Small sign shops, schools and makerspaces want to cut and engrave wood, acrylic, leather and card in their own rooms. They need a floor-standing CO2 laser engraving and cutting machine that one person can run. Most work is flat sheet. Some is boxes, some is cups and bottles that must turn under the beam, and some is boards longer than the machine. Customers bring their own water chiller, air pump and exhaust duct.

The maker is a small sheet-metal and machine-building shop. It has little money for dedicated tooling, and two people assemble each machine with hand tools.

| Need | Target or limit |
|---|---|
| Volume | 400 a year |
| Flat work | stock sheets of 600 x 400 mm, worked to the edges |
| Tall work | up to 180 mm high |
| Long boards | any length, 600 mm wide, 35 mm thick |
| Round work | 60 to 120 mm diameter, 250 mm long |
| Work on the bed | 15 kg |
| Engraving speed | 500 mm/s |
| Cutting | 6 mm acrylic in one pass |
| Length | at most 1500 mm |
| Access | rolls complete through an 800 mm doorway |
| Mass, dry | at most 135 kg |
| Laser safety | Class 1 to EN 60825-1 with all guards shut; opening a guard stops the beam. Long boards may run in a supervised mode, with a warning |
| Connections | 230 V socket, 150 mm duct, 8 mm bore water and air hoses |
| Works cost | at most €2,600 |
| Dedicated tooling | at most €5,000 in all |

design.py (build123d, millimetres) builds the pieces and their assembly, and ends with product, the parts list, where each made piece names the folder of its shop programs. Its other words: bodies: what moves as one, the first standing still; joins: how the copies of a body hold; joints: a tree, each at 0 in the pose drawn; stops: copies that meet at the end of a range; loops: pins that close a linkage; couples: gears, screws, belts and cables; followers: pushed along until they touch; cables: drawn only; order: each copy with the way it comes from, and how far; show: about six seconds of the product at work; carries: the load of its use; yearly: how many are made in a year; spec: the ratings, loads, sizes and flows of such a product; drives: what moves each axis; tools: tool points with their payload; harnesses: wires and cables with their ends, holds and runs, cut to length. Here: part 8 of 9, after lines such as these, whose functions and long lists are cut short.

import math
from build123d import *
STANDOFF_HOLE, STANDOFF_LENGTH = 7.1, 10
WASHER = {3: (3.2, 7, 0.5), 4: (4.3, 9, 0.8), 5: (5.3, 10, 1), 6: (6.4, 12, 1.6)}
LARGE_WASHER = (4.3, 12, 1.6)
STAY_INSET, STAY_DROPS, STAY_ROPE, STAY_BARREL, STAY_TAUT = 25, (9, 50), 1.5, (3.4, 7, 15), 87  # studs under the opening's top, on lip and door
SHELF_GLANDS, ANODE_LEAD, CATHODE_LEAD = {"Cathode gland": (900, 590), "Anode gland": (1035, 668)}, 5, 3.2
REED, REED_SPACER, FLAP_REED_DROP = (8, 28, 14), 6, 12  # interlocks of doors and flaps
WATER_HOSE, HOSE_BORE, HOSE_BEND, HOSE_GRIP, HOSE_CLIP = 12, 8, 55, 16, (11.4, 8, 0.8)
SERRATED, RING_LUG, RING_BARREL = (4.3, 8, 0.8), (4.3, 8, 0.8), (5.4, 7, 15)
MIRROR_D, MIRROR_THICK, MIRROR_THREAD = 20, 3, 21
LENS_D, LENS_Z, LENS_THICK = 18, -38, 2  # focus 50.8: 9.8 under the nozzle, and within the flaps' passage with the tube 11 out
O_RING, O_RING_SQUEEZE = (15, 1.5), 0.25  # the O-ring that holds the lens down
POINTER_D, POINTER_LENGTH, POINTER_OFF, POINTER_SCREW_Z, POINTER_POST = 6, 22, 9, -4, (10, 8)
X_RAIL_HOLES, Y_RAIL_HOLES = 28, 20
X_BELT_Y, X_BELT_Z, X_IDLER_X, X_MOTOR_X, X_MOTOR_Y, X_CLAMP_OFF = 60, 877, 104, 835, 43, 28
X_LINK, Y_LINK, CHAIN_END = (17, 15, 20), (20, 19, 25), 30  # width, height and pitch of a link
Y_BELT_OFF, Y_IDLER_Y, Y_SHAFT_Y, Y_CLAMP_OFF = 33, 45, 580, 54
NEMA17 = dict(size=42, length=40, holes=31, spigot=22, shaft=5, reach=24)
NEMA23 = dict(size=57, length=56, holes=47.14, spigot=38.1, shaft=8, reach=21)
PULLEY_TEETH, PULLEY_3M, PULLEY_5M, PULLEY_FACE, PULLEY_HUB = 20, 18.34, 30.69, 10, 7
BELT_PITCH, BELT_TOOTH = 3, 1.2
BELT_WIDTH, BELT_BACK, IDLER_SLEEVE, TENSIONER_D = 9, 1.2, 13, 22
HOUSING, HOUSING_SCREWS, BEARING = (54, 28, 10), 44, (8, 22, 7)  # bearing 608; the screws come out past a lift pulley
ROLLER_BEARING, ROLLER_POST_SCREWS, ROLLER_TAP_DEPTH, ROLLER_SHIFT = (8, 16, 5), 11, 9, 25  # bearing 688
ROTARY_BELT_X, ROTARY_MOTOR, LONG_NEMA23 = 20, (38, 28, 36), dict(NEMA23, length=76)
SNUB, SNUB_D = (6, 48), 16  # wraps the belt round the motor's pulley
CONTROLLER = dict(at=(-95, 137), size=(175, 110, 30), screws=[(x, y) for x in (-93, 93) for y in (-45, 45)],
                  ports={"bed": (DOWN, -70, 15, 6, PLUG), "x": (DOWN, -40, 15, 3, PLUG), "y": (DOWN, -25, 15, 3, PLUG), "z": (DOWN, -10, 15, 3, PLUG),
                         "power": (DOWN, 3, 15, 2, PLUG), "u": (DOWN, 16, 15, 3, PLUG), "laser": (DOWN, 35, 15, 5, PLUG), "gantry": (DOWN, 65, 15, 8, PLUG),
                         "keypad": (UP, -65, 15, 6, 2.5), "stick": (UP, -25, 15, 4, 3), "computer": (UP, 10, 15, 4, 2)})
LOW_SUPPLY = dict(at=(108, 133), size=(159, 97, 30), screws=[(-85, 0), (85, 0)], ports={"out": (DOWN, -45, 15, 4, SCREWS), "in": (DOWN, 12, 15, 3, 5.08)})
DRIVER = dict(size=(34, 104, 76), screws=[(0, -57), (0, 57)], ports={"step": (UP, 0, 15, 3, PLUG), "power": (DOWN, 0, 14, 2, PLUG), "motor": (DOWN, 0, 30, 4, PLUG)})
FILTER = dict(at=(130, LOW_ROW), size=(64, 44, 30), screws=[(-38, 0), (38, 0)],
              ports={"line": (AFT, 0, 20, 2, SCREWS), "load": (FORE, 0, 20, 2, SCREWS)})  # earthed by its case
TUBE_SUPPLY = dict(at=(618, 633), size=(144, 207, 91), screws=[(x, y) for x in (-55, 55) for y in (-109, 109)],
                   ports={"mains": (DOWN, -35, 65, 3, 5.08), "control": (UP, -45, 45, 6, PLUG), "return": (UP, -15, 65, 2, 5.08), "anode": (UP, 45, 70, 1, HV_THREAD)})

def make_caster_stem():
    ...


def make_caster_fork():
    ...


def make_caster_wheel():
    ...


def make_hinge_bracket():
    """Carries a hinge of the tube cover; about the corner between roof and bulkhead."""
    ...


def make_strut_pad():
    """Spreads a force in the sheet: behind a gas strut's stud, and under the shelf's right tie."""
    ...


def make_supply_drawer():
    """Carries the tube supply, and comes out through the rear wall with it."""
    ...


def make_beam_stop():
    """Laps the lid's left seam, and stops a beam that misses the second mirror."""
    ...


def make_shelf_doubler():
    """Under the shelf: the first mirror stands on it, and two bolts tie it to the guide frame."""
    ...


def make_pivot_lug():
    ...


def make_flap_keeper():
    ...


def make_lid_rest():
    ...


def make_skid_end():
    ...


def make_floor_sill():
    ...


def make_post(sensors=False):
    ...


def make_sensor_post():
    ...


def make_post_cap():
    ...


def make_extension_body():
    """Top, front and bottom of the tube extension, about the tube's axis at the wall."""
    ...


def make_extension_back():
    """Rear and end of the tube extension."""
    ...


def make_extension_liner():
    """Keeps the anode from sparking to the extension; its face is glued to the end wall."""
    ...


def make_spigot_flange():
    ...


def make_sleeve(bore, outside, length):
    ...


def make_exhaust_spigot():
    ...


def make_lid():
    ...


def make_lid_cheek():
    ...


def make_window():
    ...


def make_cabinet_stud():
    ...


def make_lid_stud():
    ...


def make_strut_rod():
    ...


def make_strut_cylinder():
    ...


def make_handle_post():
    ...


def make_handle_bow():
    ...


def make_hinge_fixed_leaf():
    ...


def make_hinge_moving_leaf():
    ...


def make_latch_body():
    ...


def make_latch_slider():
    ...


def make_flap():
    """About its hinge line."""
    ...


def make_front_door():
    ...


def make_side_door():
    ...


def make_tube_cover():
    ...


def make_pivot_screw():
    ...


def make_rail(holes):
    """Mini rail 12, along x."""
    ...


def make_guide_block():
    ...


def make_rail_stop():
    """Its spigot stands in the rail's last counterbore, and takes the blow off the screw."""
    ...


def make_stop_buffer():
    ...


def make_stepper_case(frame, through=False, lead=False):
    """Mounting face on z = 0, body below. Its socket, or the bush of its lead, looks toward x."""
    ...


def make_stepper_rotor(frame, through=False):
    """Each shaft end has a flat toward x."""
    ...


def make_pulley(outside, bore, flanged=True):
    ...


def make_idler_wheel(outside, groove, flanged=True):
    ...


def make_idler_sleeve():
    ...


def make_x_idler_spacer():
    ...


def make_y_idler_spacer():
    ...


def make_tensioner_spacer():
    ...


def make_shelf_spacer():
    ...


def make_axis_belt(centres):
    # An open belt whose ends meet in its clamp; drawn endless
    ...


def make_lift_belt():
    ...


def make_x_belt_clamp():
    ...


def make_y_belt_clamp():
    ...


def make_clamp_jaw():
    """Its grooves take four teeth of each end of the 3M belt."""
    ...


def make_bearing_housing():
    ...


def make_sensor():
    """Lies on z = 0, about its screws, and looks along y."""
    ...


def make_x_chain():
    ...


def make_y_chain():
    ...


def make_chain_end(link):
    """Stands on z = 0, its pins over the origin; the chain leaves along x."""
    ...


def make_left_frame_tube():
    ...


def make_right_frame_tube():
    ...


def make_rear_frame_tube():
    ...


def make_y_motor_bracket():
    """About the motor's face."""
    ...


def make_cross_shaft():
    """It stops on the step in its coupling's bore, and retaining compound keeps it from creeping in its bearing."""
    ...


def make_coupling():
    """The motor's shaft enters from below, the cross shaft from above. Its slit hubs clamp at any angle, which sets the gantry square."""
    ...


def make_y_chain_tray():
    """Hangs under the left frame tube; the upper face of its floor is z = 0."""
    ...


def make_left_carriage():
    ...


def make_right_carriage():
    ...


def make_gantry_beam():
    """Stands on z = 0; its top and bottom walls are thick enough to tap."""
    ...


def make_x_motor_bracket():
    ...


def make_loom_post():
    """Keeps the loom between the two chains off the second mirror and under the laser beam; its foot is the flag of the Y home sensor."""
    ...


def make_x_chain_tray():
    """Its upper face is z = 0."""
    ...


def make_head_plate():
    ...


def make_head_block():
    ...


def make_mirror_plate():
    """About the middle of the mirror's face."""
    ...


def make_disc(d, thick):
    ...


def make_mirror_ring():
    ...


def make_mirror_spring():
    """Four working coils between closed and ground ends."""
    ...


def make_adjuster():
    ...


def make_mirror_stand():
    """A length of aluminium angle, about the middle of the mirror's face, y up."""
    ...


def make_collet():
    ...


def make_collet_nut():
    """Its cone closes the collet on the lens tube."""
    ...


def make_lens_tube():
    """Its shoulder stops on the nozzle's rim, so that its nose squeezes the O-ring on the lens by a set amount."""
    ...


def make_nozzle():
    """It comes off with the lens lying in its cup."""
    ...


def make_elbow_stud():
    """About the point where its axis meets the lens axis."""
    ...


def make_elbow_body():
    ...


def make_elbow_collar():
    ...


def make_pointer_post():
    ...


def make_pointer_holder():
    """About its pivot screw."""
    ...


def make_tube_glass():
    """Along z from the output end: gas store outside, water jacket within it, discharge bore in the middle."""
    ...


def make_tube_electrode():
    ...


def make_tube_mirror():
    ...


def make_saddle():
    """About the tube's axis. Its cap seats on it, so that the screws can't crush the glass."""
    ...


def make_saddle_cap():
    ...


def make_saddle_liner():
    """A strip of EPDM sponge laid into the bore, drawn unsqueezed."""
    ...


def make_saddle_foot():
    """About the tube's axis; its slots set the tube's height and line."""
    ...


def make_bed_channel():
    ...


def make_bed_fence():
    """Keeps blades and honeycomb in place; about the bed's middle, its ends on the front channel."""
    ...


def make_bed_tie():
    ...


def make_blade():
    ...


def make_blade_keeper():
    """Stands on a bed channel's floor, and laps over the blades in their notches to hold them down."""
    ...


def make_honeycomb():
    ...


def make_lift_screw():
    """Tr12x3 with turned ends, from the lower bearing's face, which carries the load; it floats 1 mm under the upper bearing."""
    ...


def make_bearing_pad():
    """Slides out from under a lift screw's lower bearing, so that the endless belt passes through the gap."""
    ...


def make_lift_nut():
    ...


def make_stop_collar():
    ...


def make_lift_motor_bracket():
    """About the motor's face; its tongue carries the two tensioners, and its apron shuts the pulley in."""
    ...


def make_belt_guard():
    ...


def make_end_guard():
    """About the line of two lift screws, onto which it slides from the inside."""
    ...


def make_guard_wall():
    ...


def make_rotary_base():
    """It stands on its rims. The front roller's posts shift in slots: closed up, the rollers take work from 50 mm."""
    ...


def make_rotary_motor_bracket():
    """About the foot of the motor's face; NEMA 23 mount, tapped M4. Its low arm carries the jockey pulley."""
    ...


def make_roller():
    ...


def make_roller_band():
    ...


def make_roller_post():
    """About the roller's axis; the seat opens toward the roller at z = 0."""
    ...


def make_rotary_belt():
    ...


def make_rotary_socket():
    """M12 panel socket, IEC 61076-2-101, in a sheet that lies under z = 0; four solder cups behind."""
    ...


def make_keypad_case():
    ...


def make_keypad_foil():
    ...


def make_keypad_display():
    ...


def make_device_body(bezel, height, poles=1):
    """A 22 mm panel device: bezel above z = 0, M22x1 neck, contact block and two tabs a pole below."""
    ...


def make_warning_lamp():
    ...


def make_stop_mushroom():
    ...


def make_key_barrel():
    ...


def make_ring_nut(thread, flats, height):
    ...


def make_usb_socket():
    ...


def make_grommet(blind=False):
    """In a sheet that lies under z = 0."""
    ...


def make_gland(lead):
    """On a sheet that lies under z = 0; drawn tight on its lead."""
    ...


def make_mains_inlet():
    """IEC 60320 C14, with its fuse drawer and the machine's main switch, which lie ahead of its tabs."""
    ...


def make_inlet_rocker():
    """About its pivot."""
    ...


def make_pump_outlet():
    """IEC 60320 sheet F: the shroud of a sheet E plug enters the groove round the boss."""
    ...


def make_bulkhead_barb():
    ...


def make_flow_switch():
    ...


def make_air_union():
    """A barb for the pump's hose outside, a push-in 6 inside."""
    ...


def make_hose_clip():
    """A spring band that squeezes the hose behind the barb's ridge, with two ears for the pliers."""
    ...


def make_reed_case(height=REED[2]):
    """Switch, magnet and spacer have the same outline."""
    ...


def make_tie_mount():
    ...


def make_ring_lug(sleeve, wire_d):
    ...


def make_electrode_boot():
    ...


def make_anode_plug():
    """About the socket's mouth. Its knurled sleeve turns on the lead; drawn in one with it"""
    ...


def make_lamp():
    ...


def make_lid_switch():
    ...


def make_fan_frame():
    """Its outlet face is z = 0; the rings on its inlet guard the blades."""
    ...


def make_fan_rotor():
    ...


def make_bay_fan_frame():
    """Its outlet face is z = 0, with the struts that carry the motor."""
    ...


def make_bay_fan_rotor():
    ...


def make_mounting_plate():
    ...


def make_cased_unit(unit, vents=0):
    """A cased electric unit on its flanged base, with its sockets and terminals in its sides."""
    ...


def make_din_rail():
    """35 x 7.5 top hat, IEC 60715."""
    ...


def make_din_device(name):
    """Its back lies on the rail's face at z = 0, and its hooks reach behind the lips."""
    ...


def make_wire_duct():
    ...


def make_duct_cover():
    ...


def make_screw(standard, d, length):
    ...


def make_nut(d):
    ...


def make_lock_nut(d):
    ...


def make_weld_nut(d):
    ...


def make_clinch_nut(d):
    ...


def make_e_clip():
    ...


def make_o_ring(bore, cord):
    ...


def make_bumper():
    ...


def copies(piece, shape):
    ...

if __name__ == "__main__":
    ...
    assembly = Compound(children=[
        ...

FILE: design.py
        *copies("Skid end", make_skid_end()),  # Skid end
        *copies("Extension body", make_extension_body()),  # Extension body
        *copies("Extension back", make_extension_back()),  # Extension back
        *copies("Extension liner", make_extension_liner()),  # Extension liner
        *copies("Spigot flange", make_spigot_flange()),  # Spigot flange
        *copies("Exhaust spigot", make_exhaust_spigot()),  # Exhaust spigot
        *copies("Pivot lug", make_pivot_lug()),  # Pivot lug
        *copies("Flap keeper", make_flap_keeper()),  # Flap keeper
        *copies("Lid rest", make_lid_rest()),  # Lid rest
        *copies("Floor sill", make_floor_sill()),  # Floor sill
        *copies("Post", make_post()),  # Post
        *copies("Sensor post", make_sensor_post()),  # Sensor post
        *copies("Post cap", make_post_cap()),  # Post cap
        *copies("Strut pad", make_strut_pad()),  # Strut pad
        *copies("Hinge bracket", make_hinge_bracket()),  # Hinge bracket
        *copies("Guard wall", make_guard_wall()),  # Guard wall
        *copies("Beam stop", make_beam_stop()),  # Beam stop
        *copies("Shelf doubler", make_shelf_doubler()),  # Shelf doubler
        *copies("Supply drawer", make_supply_drawer()),  # Supply drawer
        *copies("End guard", make_end_guard()),  # End guard
        *copies("Belt guard", make_belt_guard()),  # Belt guard
        *copies("Loom post", make_loom_post()),  # Loom post
        *copies("Lid", make_lid()),  # Lid
        *copies("Lid cheek", make_lid_cheek()),  # Lid cheek
        *copies("Front door", make_front_door()),  # Front door
        *copies("Side door", make_side_door()),  # Side door
        *copies("Tube cover", make_tube_cover()),  # Tube cover
        *copies("Lid stud", make_lid_stud()),  # Lid stud
        *copies("Flap", make_flap()),  # Flap
        *copies("Window", make_window()),  # Window
        *copies("Cabinet stud", make_cabinet_stud()),  # Cabinet stud
        *copies("Pivot screw", make_pivot_screw()),  # Pivot screw
        *copies("Left frame tube", make_left_frame_tube()),  # Left frame tube
        *copies("Right frame tube", make_right_frame_tube()),  # Right frame tube
        *copies("Rear frame tube", make_rear_frame_tube()),  # Rear frame tube
        *copies("Bed tie", make_bed_tie()),  # Bed tie
        *copies("Bed channel", make_bed_channel()),  # Bed channel
        *copies("Bed fence", make_bed_fence()),  # Bed fence
        *copies("Blade keeper", make_blade_keeper()),  # Blade keeper
        *copies("X motor bracket", make_x_motor_bracket()),  # X motor bracket
        *copies("Y motor bracket", make_y_motor_bracket()),  # Y motor bracket
        *copies("Lift motor bracket", make_lift_motor_bracket()),  # Lift motor bracket
        *copies("X chain tray", make_x_chain_tray()),  # X chain tray
        *copies("Y chain tray", make_y_chain_tray()),  # Y chain tray
        *copies("Head plate", make_head_plate()),  # Head plate
        *copies("Saddle foot", make_saddle_foot()),  # Saddle foot
        *copies("Clamp jaw", make_clamp_jaw()),  # Clamp jaw
        *copies("Cross shaft", make_cross_shaft()),  # Cross shaft
        *copies("Left carriage", make_left_carriage()),  # Left carriage
        *copies("Right carriage", make_right_carriage()),  # Right carriage
        *copies("Bearing housing", make_bearing_housing()),  # Bearing housing
        *copies("Bearing pad", make_bearing_pad()),  # Bearing pad
        *copies("X belt clamp", make_x_belt_clamp()),  # X belt clamp
        *copies("Y belt clamp", make_y_belt_clamp()),  # Y belt clamp
        *copies("Mirror stand", make_mirror_stand()),  # Mirror stand
        *copies("Mirror ring", make_mirror_ring()),  # Mirror ring
        *copies("X idler spacer", make_x_idler_spacer()),  # X idler spacer
        *copies("Y idler spacer", make_y_idler_spacer()),  # Y idler spacer
        *copies("Tensioner spacer", make_tensioner_spacer()),  # Tensioner spacer
        *copies("Shelf spacer", make_shelf_spacer()),  # Shelf spacer
        *copies("Pointer post", make_pointer_post()),  # Pointer post
        *copies("Pointer holder", make_pointer_holder()),  # Pointer holder
        *copies("Gantry beam", make_gantry_beam()),  # Gantry beam
        *copies("Blade", make_blade()),  # Blade
        *copies("Head block", make_head_block()),  # Head block
        *copies("Mirror plate", make_mirror_plate()),  # Mirror plate
        *copies("Collet", make_collet()),  # Collet
        *copies("Collet nut", make_collet_nut()),  # Collet nut
        *copies("Lens tube", make_lens_tube()),  # Lens tube
        *copies("Nozzle", make_nozzle()),  # Nozzle
        *copies("Adjuster", make_adjuster()),  # Adjuster
        *copies("Rail stop", make_rail_stop()),  # Rail stop
        *copies("Stop buffer", make_stop_buffer()),  # Stop buffer
        *copies("Saddle", make_saddle()),  # Saddle
        *copies("Saddle cap", make_saddle_cap()),  # Saddle cap
        *copies("Saddle liner", make_saddle_liner()),  # Saddle liner
        *copies("Mounting plate", make_mounting_plate()),  # Mounting plate
        *copies("Caster stem", make_caster_stem()),  # Caster stem
        *copies("Caster fork", make_caster_fork()),  # Caster fork
        *copies("Caster wheel", make_caster_wheel()),  # Caster wheel
        *copies("Hinge fixed leaf", make_hinge_fixed_leaf()),  # Hinge fixed leaf
        *copies("Hinge moving leaf", make_hinge_moving_leaf()),  # Hinge moving leaf
        *copies("Latch body", make_latch_body()),  # Latch body
        *copies("Latch slider", make_latch_slider()),  # Latch slider
        *copies("Handle post", make_handle_post()),  # Handle post
        *copies("Handle bow", make_handle_bow()),  # Handle bow
        *copies("Strut rod", make_strut_rod()),  # Strut rod
        *copies("Strut cylinder", make_strut_cylinder()),  # Strut cylinder
        *copies("X rail", make_rail(X_RAIL_HOLES)),  # X rail
        *copies("X block", make_guide_block()),  # X block
        *copies("X motor case", make_stepper_case(NEMA17)),  # X motor case
        *copies("X motor rotor", make_stepper_rotor(NEMA17)),  # X motor rotor
        *copies("X belt", make_axis_belt(X_MOTOR_X - X_IDLER_X)),  # X belt
        *copies("X chain", make_x_chain()),  # X chain
        *copies("X chain end", make_chain_end(X_LINK)),  # X chain end
        *copies("Y rail", make_rail(Y_RAIL_HOLES)),  # Y rail
        *copies("Y block", make_guide_block()),  # Y block
        *copies("Y motor case", make_stepper_case(NEMA17, through=True)),  # Y motor case
        *copies("Y motor rotor", make_stepper_rotor(NEMA17, through=True)),  # Y motor rotor
        *copies("Y belt", make_axis_belt(Y_SHAFT_Y - Y_IDLER_Y)),  # Y belt
        *copies("Y chain", make_y_chain()),  # Y chain
        *copies("Y chain end", make_chain_end(Y_LINK)),  # Y chain end
        *copies("Lift motor case", make_stepper_case(NEMA23)),  # Lift motor case
        *copies("Lift motor rotor", make_stepper_rotor(NEMA23)),  # Lift motor rotor
        *copies("X pulley", make_pulley(PULLEY_3M, 5)),  # X pulley
        *copies("Y pulley", make_pulley(PULLEY_3M, 8)),  # Y pulley
        *copies("Lift motor pulley", make_pulley(PULLEY_5M, 8)),  # Lift motor pulley
        *copies("Lift pulley", make_pulley(PULLEY_5M, 10)),  # Lift pulley
        *copies("Idler wheel", make_idler_wheel(PULLEY_3M, BELT_TOOTH)),  # Idler wheel
        *copies("Idler sleeve", make_idler_sleeve()),  # Idler sleeve
        *copies("Tensioner wheel", make_idler_wheel(TENSIONER_D, 0)),  # Tensioner wheel
        *copies("Tensioner sleeve", make_idler_sleeve()),  # Tensioner sleeve
        *copies("Coupling", make_coupling()),  # Coupling
        *copies("Lift screw", make_lift_screw()),  # Lift screw
        *copies("Lift nut", make_lift_nut()),  # Lift nut
        *copies("Lift belt", make_lift_belt()),  # Lift belt
        *copies("Stop collar", make_stop_collar()),  # Stop collar
        *copies("Honeycomb", make_honeycomb()),  # Honeycomb
        *copies("Rotary base", make_rotary_base()),  # Rotary base
        *copies("Rotary motor bracket", make_rotary_motor_bracket()),  # Rotary motor bracket
        *copies("Roller", make_roller()),  # Roller
        *copies("Roller post", make_roller_post()),  # Roller post
        *copies("Post bearing inner ring", make_sleeve(ROLLER_BEARING[0], 10.6, ROLLER_BEARING[2])),  # Post bearing inner ring
        *copies("Post bearing outer ring", make_sleeve(10.7, *ROLLER_BEARING[1:])),  # Post bearing outer ring
        *copies("Rotary motor case", make_stepper_case(LONG_NEMA23, lead=True)),  # Rotary motor case
        *copies("Rotary motor rotor", make_stepper_rotor(LONG_NEMA23)),  # Rotary motor rotor
        *copies("Roller pulley", make_pulley(PULLEY_3M, 8)),  # Roller pulley
        *copies("Rotary motor pulley", make_pulley(PULLEY_3M, 8, flanged=False)),  # Rotary motor pulley
        *copies("Rotary belt", make_rotary_belt()),  # Rotary belt
        *copies("Snub wheel", make_idler_wheel(SNUB_D, 0, flanged=False)),  # Snub wheel
        *copies("Snub sleeve", make_idler_sleeve()),  # Snub sleeve
        *copies("Roller band", make_roller_band()),  # Roller band
        *copies("Rotary socket", make_rotary_socket()),  # Rotary socket
        *copies("Socket nut", make_ring_nut(12, 17, 4)),  # Socket nut
        *copies("Sensor", make_sensor()),  # Sensor
        *copies("Mirror", make_disc(MIRROR_D, MIRROR_THICK)),  # Mirror
        *copies("Lens", make_disc(LENS_D, LENS_THICK)),  # Lens
        *copies("Lens O-ring", make_o_ring(*O_RING)),  # Lens O-ring
        *copies("Mirror spring", make_mirror_spring()),  # Mirror spring
        *copies("Elbow stud", make_elbow_stud()),  # Elbow stud
        *copies("Elbow body", make_elbow_body()),  # Elbow body
        *copies("Elbow ring", make_sleeve(6, 13, 1)),  # Elbow ring
        *copies("Elbow collar", make_elbow_collar()),  # Elbow collar
        *copies("Pointer", make_disc(POINTER_D, POINTER_LENGTH)),  # Pointer
        *copies("Tube glass", make_tube_glass()),  # Tube glass
        *copies("Tube electrode", make_tube_electrode()),  # Tube electrode
        *copies("Tube mirror", make_tube_mirror()),  # Tube mirror
        *copies("Keypad case", make_keypad_case()),  # Keypad case
        *copies("Keypad foil", make_keypad_foil()),  # Keypad foil
        *copies("Keypad display", make_keypad_display()),  # Keypad display
        *copies("Stop button body", make_device_body(30, 7)),  # Stop button body
        *copies("Stop mushroom", make_stop_mushroom()),  # Stop mushroom
        *copies("Key switch body", make_device_body(28, 13, poles=2)),  # Key switch body
        *copies("Key barrel", make_key_barrel()),  # Key barrel
        *copies("Flap key body", make_device_body(28, 13, poles=2)),  # Flap key body
        *copies("Flap key barrel", make_key_barrel()),  # Flap key barrel
        *copies("Warning lamp", make_warning_lamp()),  # Warning lamp
        *copies("Push button body", make_device_body(28, 5)),  # Push button body
        *copies("Push button cap", make_disc(15.9, 16)),  # Push button cap
        *copies("Device nut", make_ring_nut(22, 26, 4)),  # Device nut
        *copies("USB socket", make_usb_socket()),  # USB socket
        *copies("Grommet", make_grommet()),  # Grommet
        *copies("Anode gland", make_gland(ANODE_LEAD)),  # Anode gland
        *copies("Cathode gland", make_gland(CATHODE_LEAD)),  # Cathode gland
        *copies("Gland nut", make_ring_nut(12, 17, 5)),  # Gland nut
        *copies("Mains inlet", make_mains_inlet()),  # Mains inlet
        *copies("Inlet rocker", make_inlet_rocker()),  # Inlet rocker
        *copies("Pump outlet", make_pump_outlet()),  # Pump outlet
        *copies("Bulkhead barb", make_bulkhead_barb()),  # Bulkhead barb
        *copies("Barb nut", make_ring_nut(12, 17, 4)),  # Barb nut
        *copies("Flow switch", make_flow_switch()),  # Flow switch
        *copies("Lamp", make_lamp()),  # Lamp

        *copies("Lid switch", make_lid_switch()),  # Lid switch
        *copies("Lid switch plunger", make_disc(4, 12)),  # Lid switch plunger
        *copies("Fan frame", make_fan_frame()),  # Fan frame
        *copies("Fan rotor", make_fan_rotor()),  # Fan rotor
        *copies("Controller", make_cased_unit(CONTROLLER)),  # Controller
        *copies("Low voltage supply", make_cased_unit(LOW_SUPPLY, vents=9)),  # Low voltage supply
        *copies("Stepper driver", make_cased_unit(DRIVER, vents=11)),  # Stepper driver
        *copies("Mains filter", make_cased_unit(FILTER)),  # Mains filter
        *copies("Tube supply", make_cased_unit(TUBE_SUPPLY, vents=15)),  # Tube supply
        *copies("DIN rail", make_din_rail()),  # DIN rail
        *copies("Breaker", make_din_device("Breaker")),  # Breaker
        *copies("Contactor", make_din_device("Contactor")),  # Contactor
        *copies("Laser relay", make_din_device("Laser relay")),  # Laser relay
        *copies("Mains terminals", make_din_device("Mains terminals")),  # Mains terminals
        *copies("Interlock relay", make_din_device("Interlock relay")),  # Interlock relay
        *copies("Control terminals", make_din_device("Control terminals")),  # Control terminals
        *copies("Fuse terminals", make_din_device("Fuse terminals")),  # Fuse terminals
        *copies("Door switch", make_reed_case()),  # Door switch
        *copies("Door magnet", make_reed_case()),  # Door magnet
        *copies("Reed spacer", make_reed_case(REED_SPACER)),  # Reed spacer
        *copies("Bay fan frame", make_bay_fan_frame()),  # Bay fan frame
        *copies("Bay fan rotor", make_bay_fan_rotor()),  # Bay fan rotor
        *copies("Hose end", make_sleeve(HOSE_BORE, WATER_HOSE, HOSE_GRIP)),  # Hose end
        *copies("Hose clip", make_hose_clip()),  # Hose clip
        *copies("Tie mount", make_tie_mount()),  # Tie mount
        *copies("Ring lug", make_ring_lug(RING_BARREL, 3.8)),  # Ring lug
        *copies("Stay eye", make_ring_lug(STAY_BARREL, STAY_ROPE)),  # Stay eye
        *copies("Serrated washer", make_sleeve(*SERRATED)),  # Serrated washer
        *copies("Large washer", make_sleeve(*LARGE_WASHER)),  # Large washer
        *copies("Electrode boot", make_electrode_boot()),  # Electrode boot
        *copies("Anode plug", make_anode_plug()),  # Anode plug
        *copies("Door stud", make_disc(4, 8)),  # Door stud
        *copies("Wall stud", make_disc(4, 12)),  # Wall stud
        *copies("Air union", make_air_union()),  # Air union
        *copies("Blind grommet", make_grommet(blind=True)),  # Blind grommet
        *copies("Wire duct", make_wire_duct()),  # Wire duct
        *copies("Duct cover", make_duct_cover()),  # Duct cover
        *copies("Weld nut M5", make_weld_nut(5)),  # Weld nut M5
        *copies("Weld nut M6", make_weld_nut(6)),  # Weld nut M6
        *copies("Weld nut M8", make_weld_nut(8)),  # Weld nut M8
        *copies("Weld nut M10", make_weld_nut(10)),  # Weld nut M10
        *copies("Bearing inner ring", make_sleeve(BEARING[0], 12.5, BEARING[2])),  # Bearing inner ring
        *copies("Bearing outer ring", make_sleeve(12.6, *BEARING[1:])),  # Bearing outer ring
        *copies("Bumper", make_bumper()),  # Bumper
        *copies("E-clip", make_e_clip()),  # E-clip
        *copies("Standoff", make_sleeve(4, STANDOFF_HOLE, STANDOFF_LENGTH)),  # Standoff
        *copies("Window stud", make_disc(4, 12)),  # Window stud
        *copies("Earth stud", make_disc(4, 10)),  # Earth stud
        *copies("Adjuster nut", make_nut(3)),  # Adjuster nut
        *copies("Button screw M3x6", make_screw("ISO7380", 3, 6)),  # Button screw M3x6
        *copies("Button screw M3x8", make_screw("ISO7380", 3, 8)),  # Button screw M3x8
        *copies("Button screw M3x25", make_screw("ISO7380", 3, 25)),  # Button screw M3x25
        *copies("Button screw M5x25", make_screw("ISO7380", 5, 25)),  # Button screw M5x25
        *copies("Button screw M5x35", make_screw("ISO7380", 5, 35)),  # Button screw M5x35
        *copies("Cap screw M3x6", make_screw("ISO4762", 3, 6)),  # Cap screw M3x6
        *copies("Cap screw M3x8", make_screw("ISO4762", 3, 8)),  # Cap screw M3x8
        *copies("Cap screw M3x10", make_screw("ISO4762", 3, 10)),  # Cap screw M3x10
        *copies("Cap screw M3x16", make_screw("ISO4762", 3, 16)),  # Cap screw M3x16
        *copies("Cap screw M3x20", make_screw("ISO4762", 3, 20)),  # Cap screw M3x20
        *copies("Cap screw M3x22", make_screw("ISO4762", 3, 22)),  # Cap screw M3x22
        *copies("Cap screw M4x6", make_screw("ISO4762", 4, 6)),  # Cap screw M4x6
        *copies("Cap screw M4x8", make_screw("ISO4762", 4, 8)),  # Cap screw M4x8
        *copies("Cap screw M4x10", make_screw("ISO4762", 4, 10)),  # Cap screw M4x10
        *copies("Cap screw M4x12", make_screw("ISO4762", 4, 12)),  # Cap screw M4x12
        *copies("Cap screw M4x14", make_screw("ISO4762", 4, 14)),  # Cap screw M4x14
        *copies("Cap screw M4x20", make_screw("ISO4762", 4, 20)),  # Cap screw M4x20
        *copies("Cap screw M4x30", make_screw("ISO4762", 4, 30)),  # Cap screw M4x30
        *copies("Cap screw M4x35", make_screw("ISO4762", 4, 35)),  # Cap screw M4x35
        *copies("Cap screw M5x8", make_screw("ISO4762", 5, 8)),  # Cap screw M5x8
        *copies("Cap screw M5x25", make_screw("ISO4762", 5, 25)),  # Cap screw M5x25
        *copies("Cap screw M5x50", make_screw("ISO4762", 5, 50)),  # Cap screw M5x50
        *copies("Cap screw M5x65", make_screw("ISO4762", 5, 65)),  # Cap screw M5x65
        *copies("Cap screw M6x12", make_screw("ISO4762", 6, 12)),  # Cap screw M6x12
        *copies("Cap screw M8x16", make_screw("ISO4762", 8, 16)),  # Cap screw M8x16
        *copies("Clinch nut M3", make_clinch_nut(3)),  # Clinch nut M3
        *copies("Clinch nut M4", make_clinch_nut(4)),  # Clinch nut M4
        *copies("Clinch nut M5", make_clinch_nut(5)),  # Clinch nut M5
        *copies("Countersunk screw M3x8", make_screw("ISO10642", 3, 8)),  # Countersunk screw M3x8
        *copies("Countersunk screw M3x16", make_screw("ISO10642", 3, 16)),  # Countersunk screw M3x16
        *copies("Countersunk screw M4x12", make_screw("ISO10642", 4, 12)),  # Countersunk screw M4x12
        *copies("Lock nut M3", make_lock_nut(3)),  # Lock nut M3
        *copies("Lock nut M4", make_lock_nut(4)),  # Lock nut M4
        *copies("Lock nut M5", make_lock_nut(5)),  # Lock nut M5
        *copies("Lock nut M6", make_lock_nut(6)),  # Lock nut M6
        *copies("Nut M4", make_nut(4)),  # Nut M4
        *copies("Set screw M4x5", make_screw("ISO4026", 4, 5)),  # Set screw M4x5
        *copies("Washer M3", make_sleeve(*WASHER[3])),  # Washer M3
        *copies("Washer M4", make_sleeve(*WASHER[4])),  # Washer M4
        *copies("Washer M5", make_sleeve(*WASHER[5])),  # Washer M5
        *copies("Washer M6", make_sleeve(*WASHER[6])),  # Washer M6
    ])

# Supplies and loads
#   230 V 4 A: inlet with 6.3 A fuse and two-pole main switch, filter, breaker, contactor, terminal row; from there the tube supply through the laser relay (2 A),
#     the 24 V supply (0.8 A), the fan through its button (0.2 A) and two pump outlets (0.5 A each). The inlet's earth goes first to its stud;
#     straps earth the lid, the three doors, the tube cover and the extension.
#     The key, turned to start, pulls the contactor in, which then holds itself through stop button and key. After a stop or a mains failure it stays out
#     until the key is turned again; with the laser relay stuck, it does not start.
#   24 V 6.5 A: four stepper drivers (X and Y motors 1.5 A a phase, lift motor 2.8 A, rotary motor 2 A through the socket in the partition), and three fuses:
#     2 A for the controller and its sensors (0.5 A); 1 A for the lamp through its button (0.3 A), the electrical bay's fan (0.1 A) and the warning lamp;
#     0.25 A for the interlock relay and the laser relay through the switches of both flaps, lid, right door, front door, left door and tube cover.
#     For long stock, the key at the rear bridges the two flaps' switches and no other; its second pole makes the warning lamp flash and sound.
#   Controller inputs: X and Y home sensors, two bed sensors, keypad, two USB sockets, and a contact of the interlock relay that halts the axes. Its 5 V feeds the pointer.
#   16 kV 24 mA: tube supply to the anode in the extension, back from the cathode. An open guard stops it twice over: the laser relay takes its mains away,
#     and the interlock relay's other contact, in series with the flow switch, its enable signal.
product = {
    "name": "CO2 laser engraving and cutting machine, 600 x 400 mm",
    "yearly": 400,
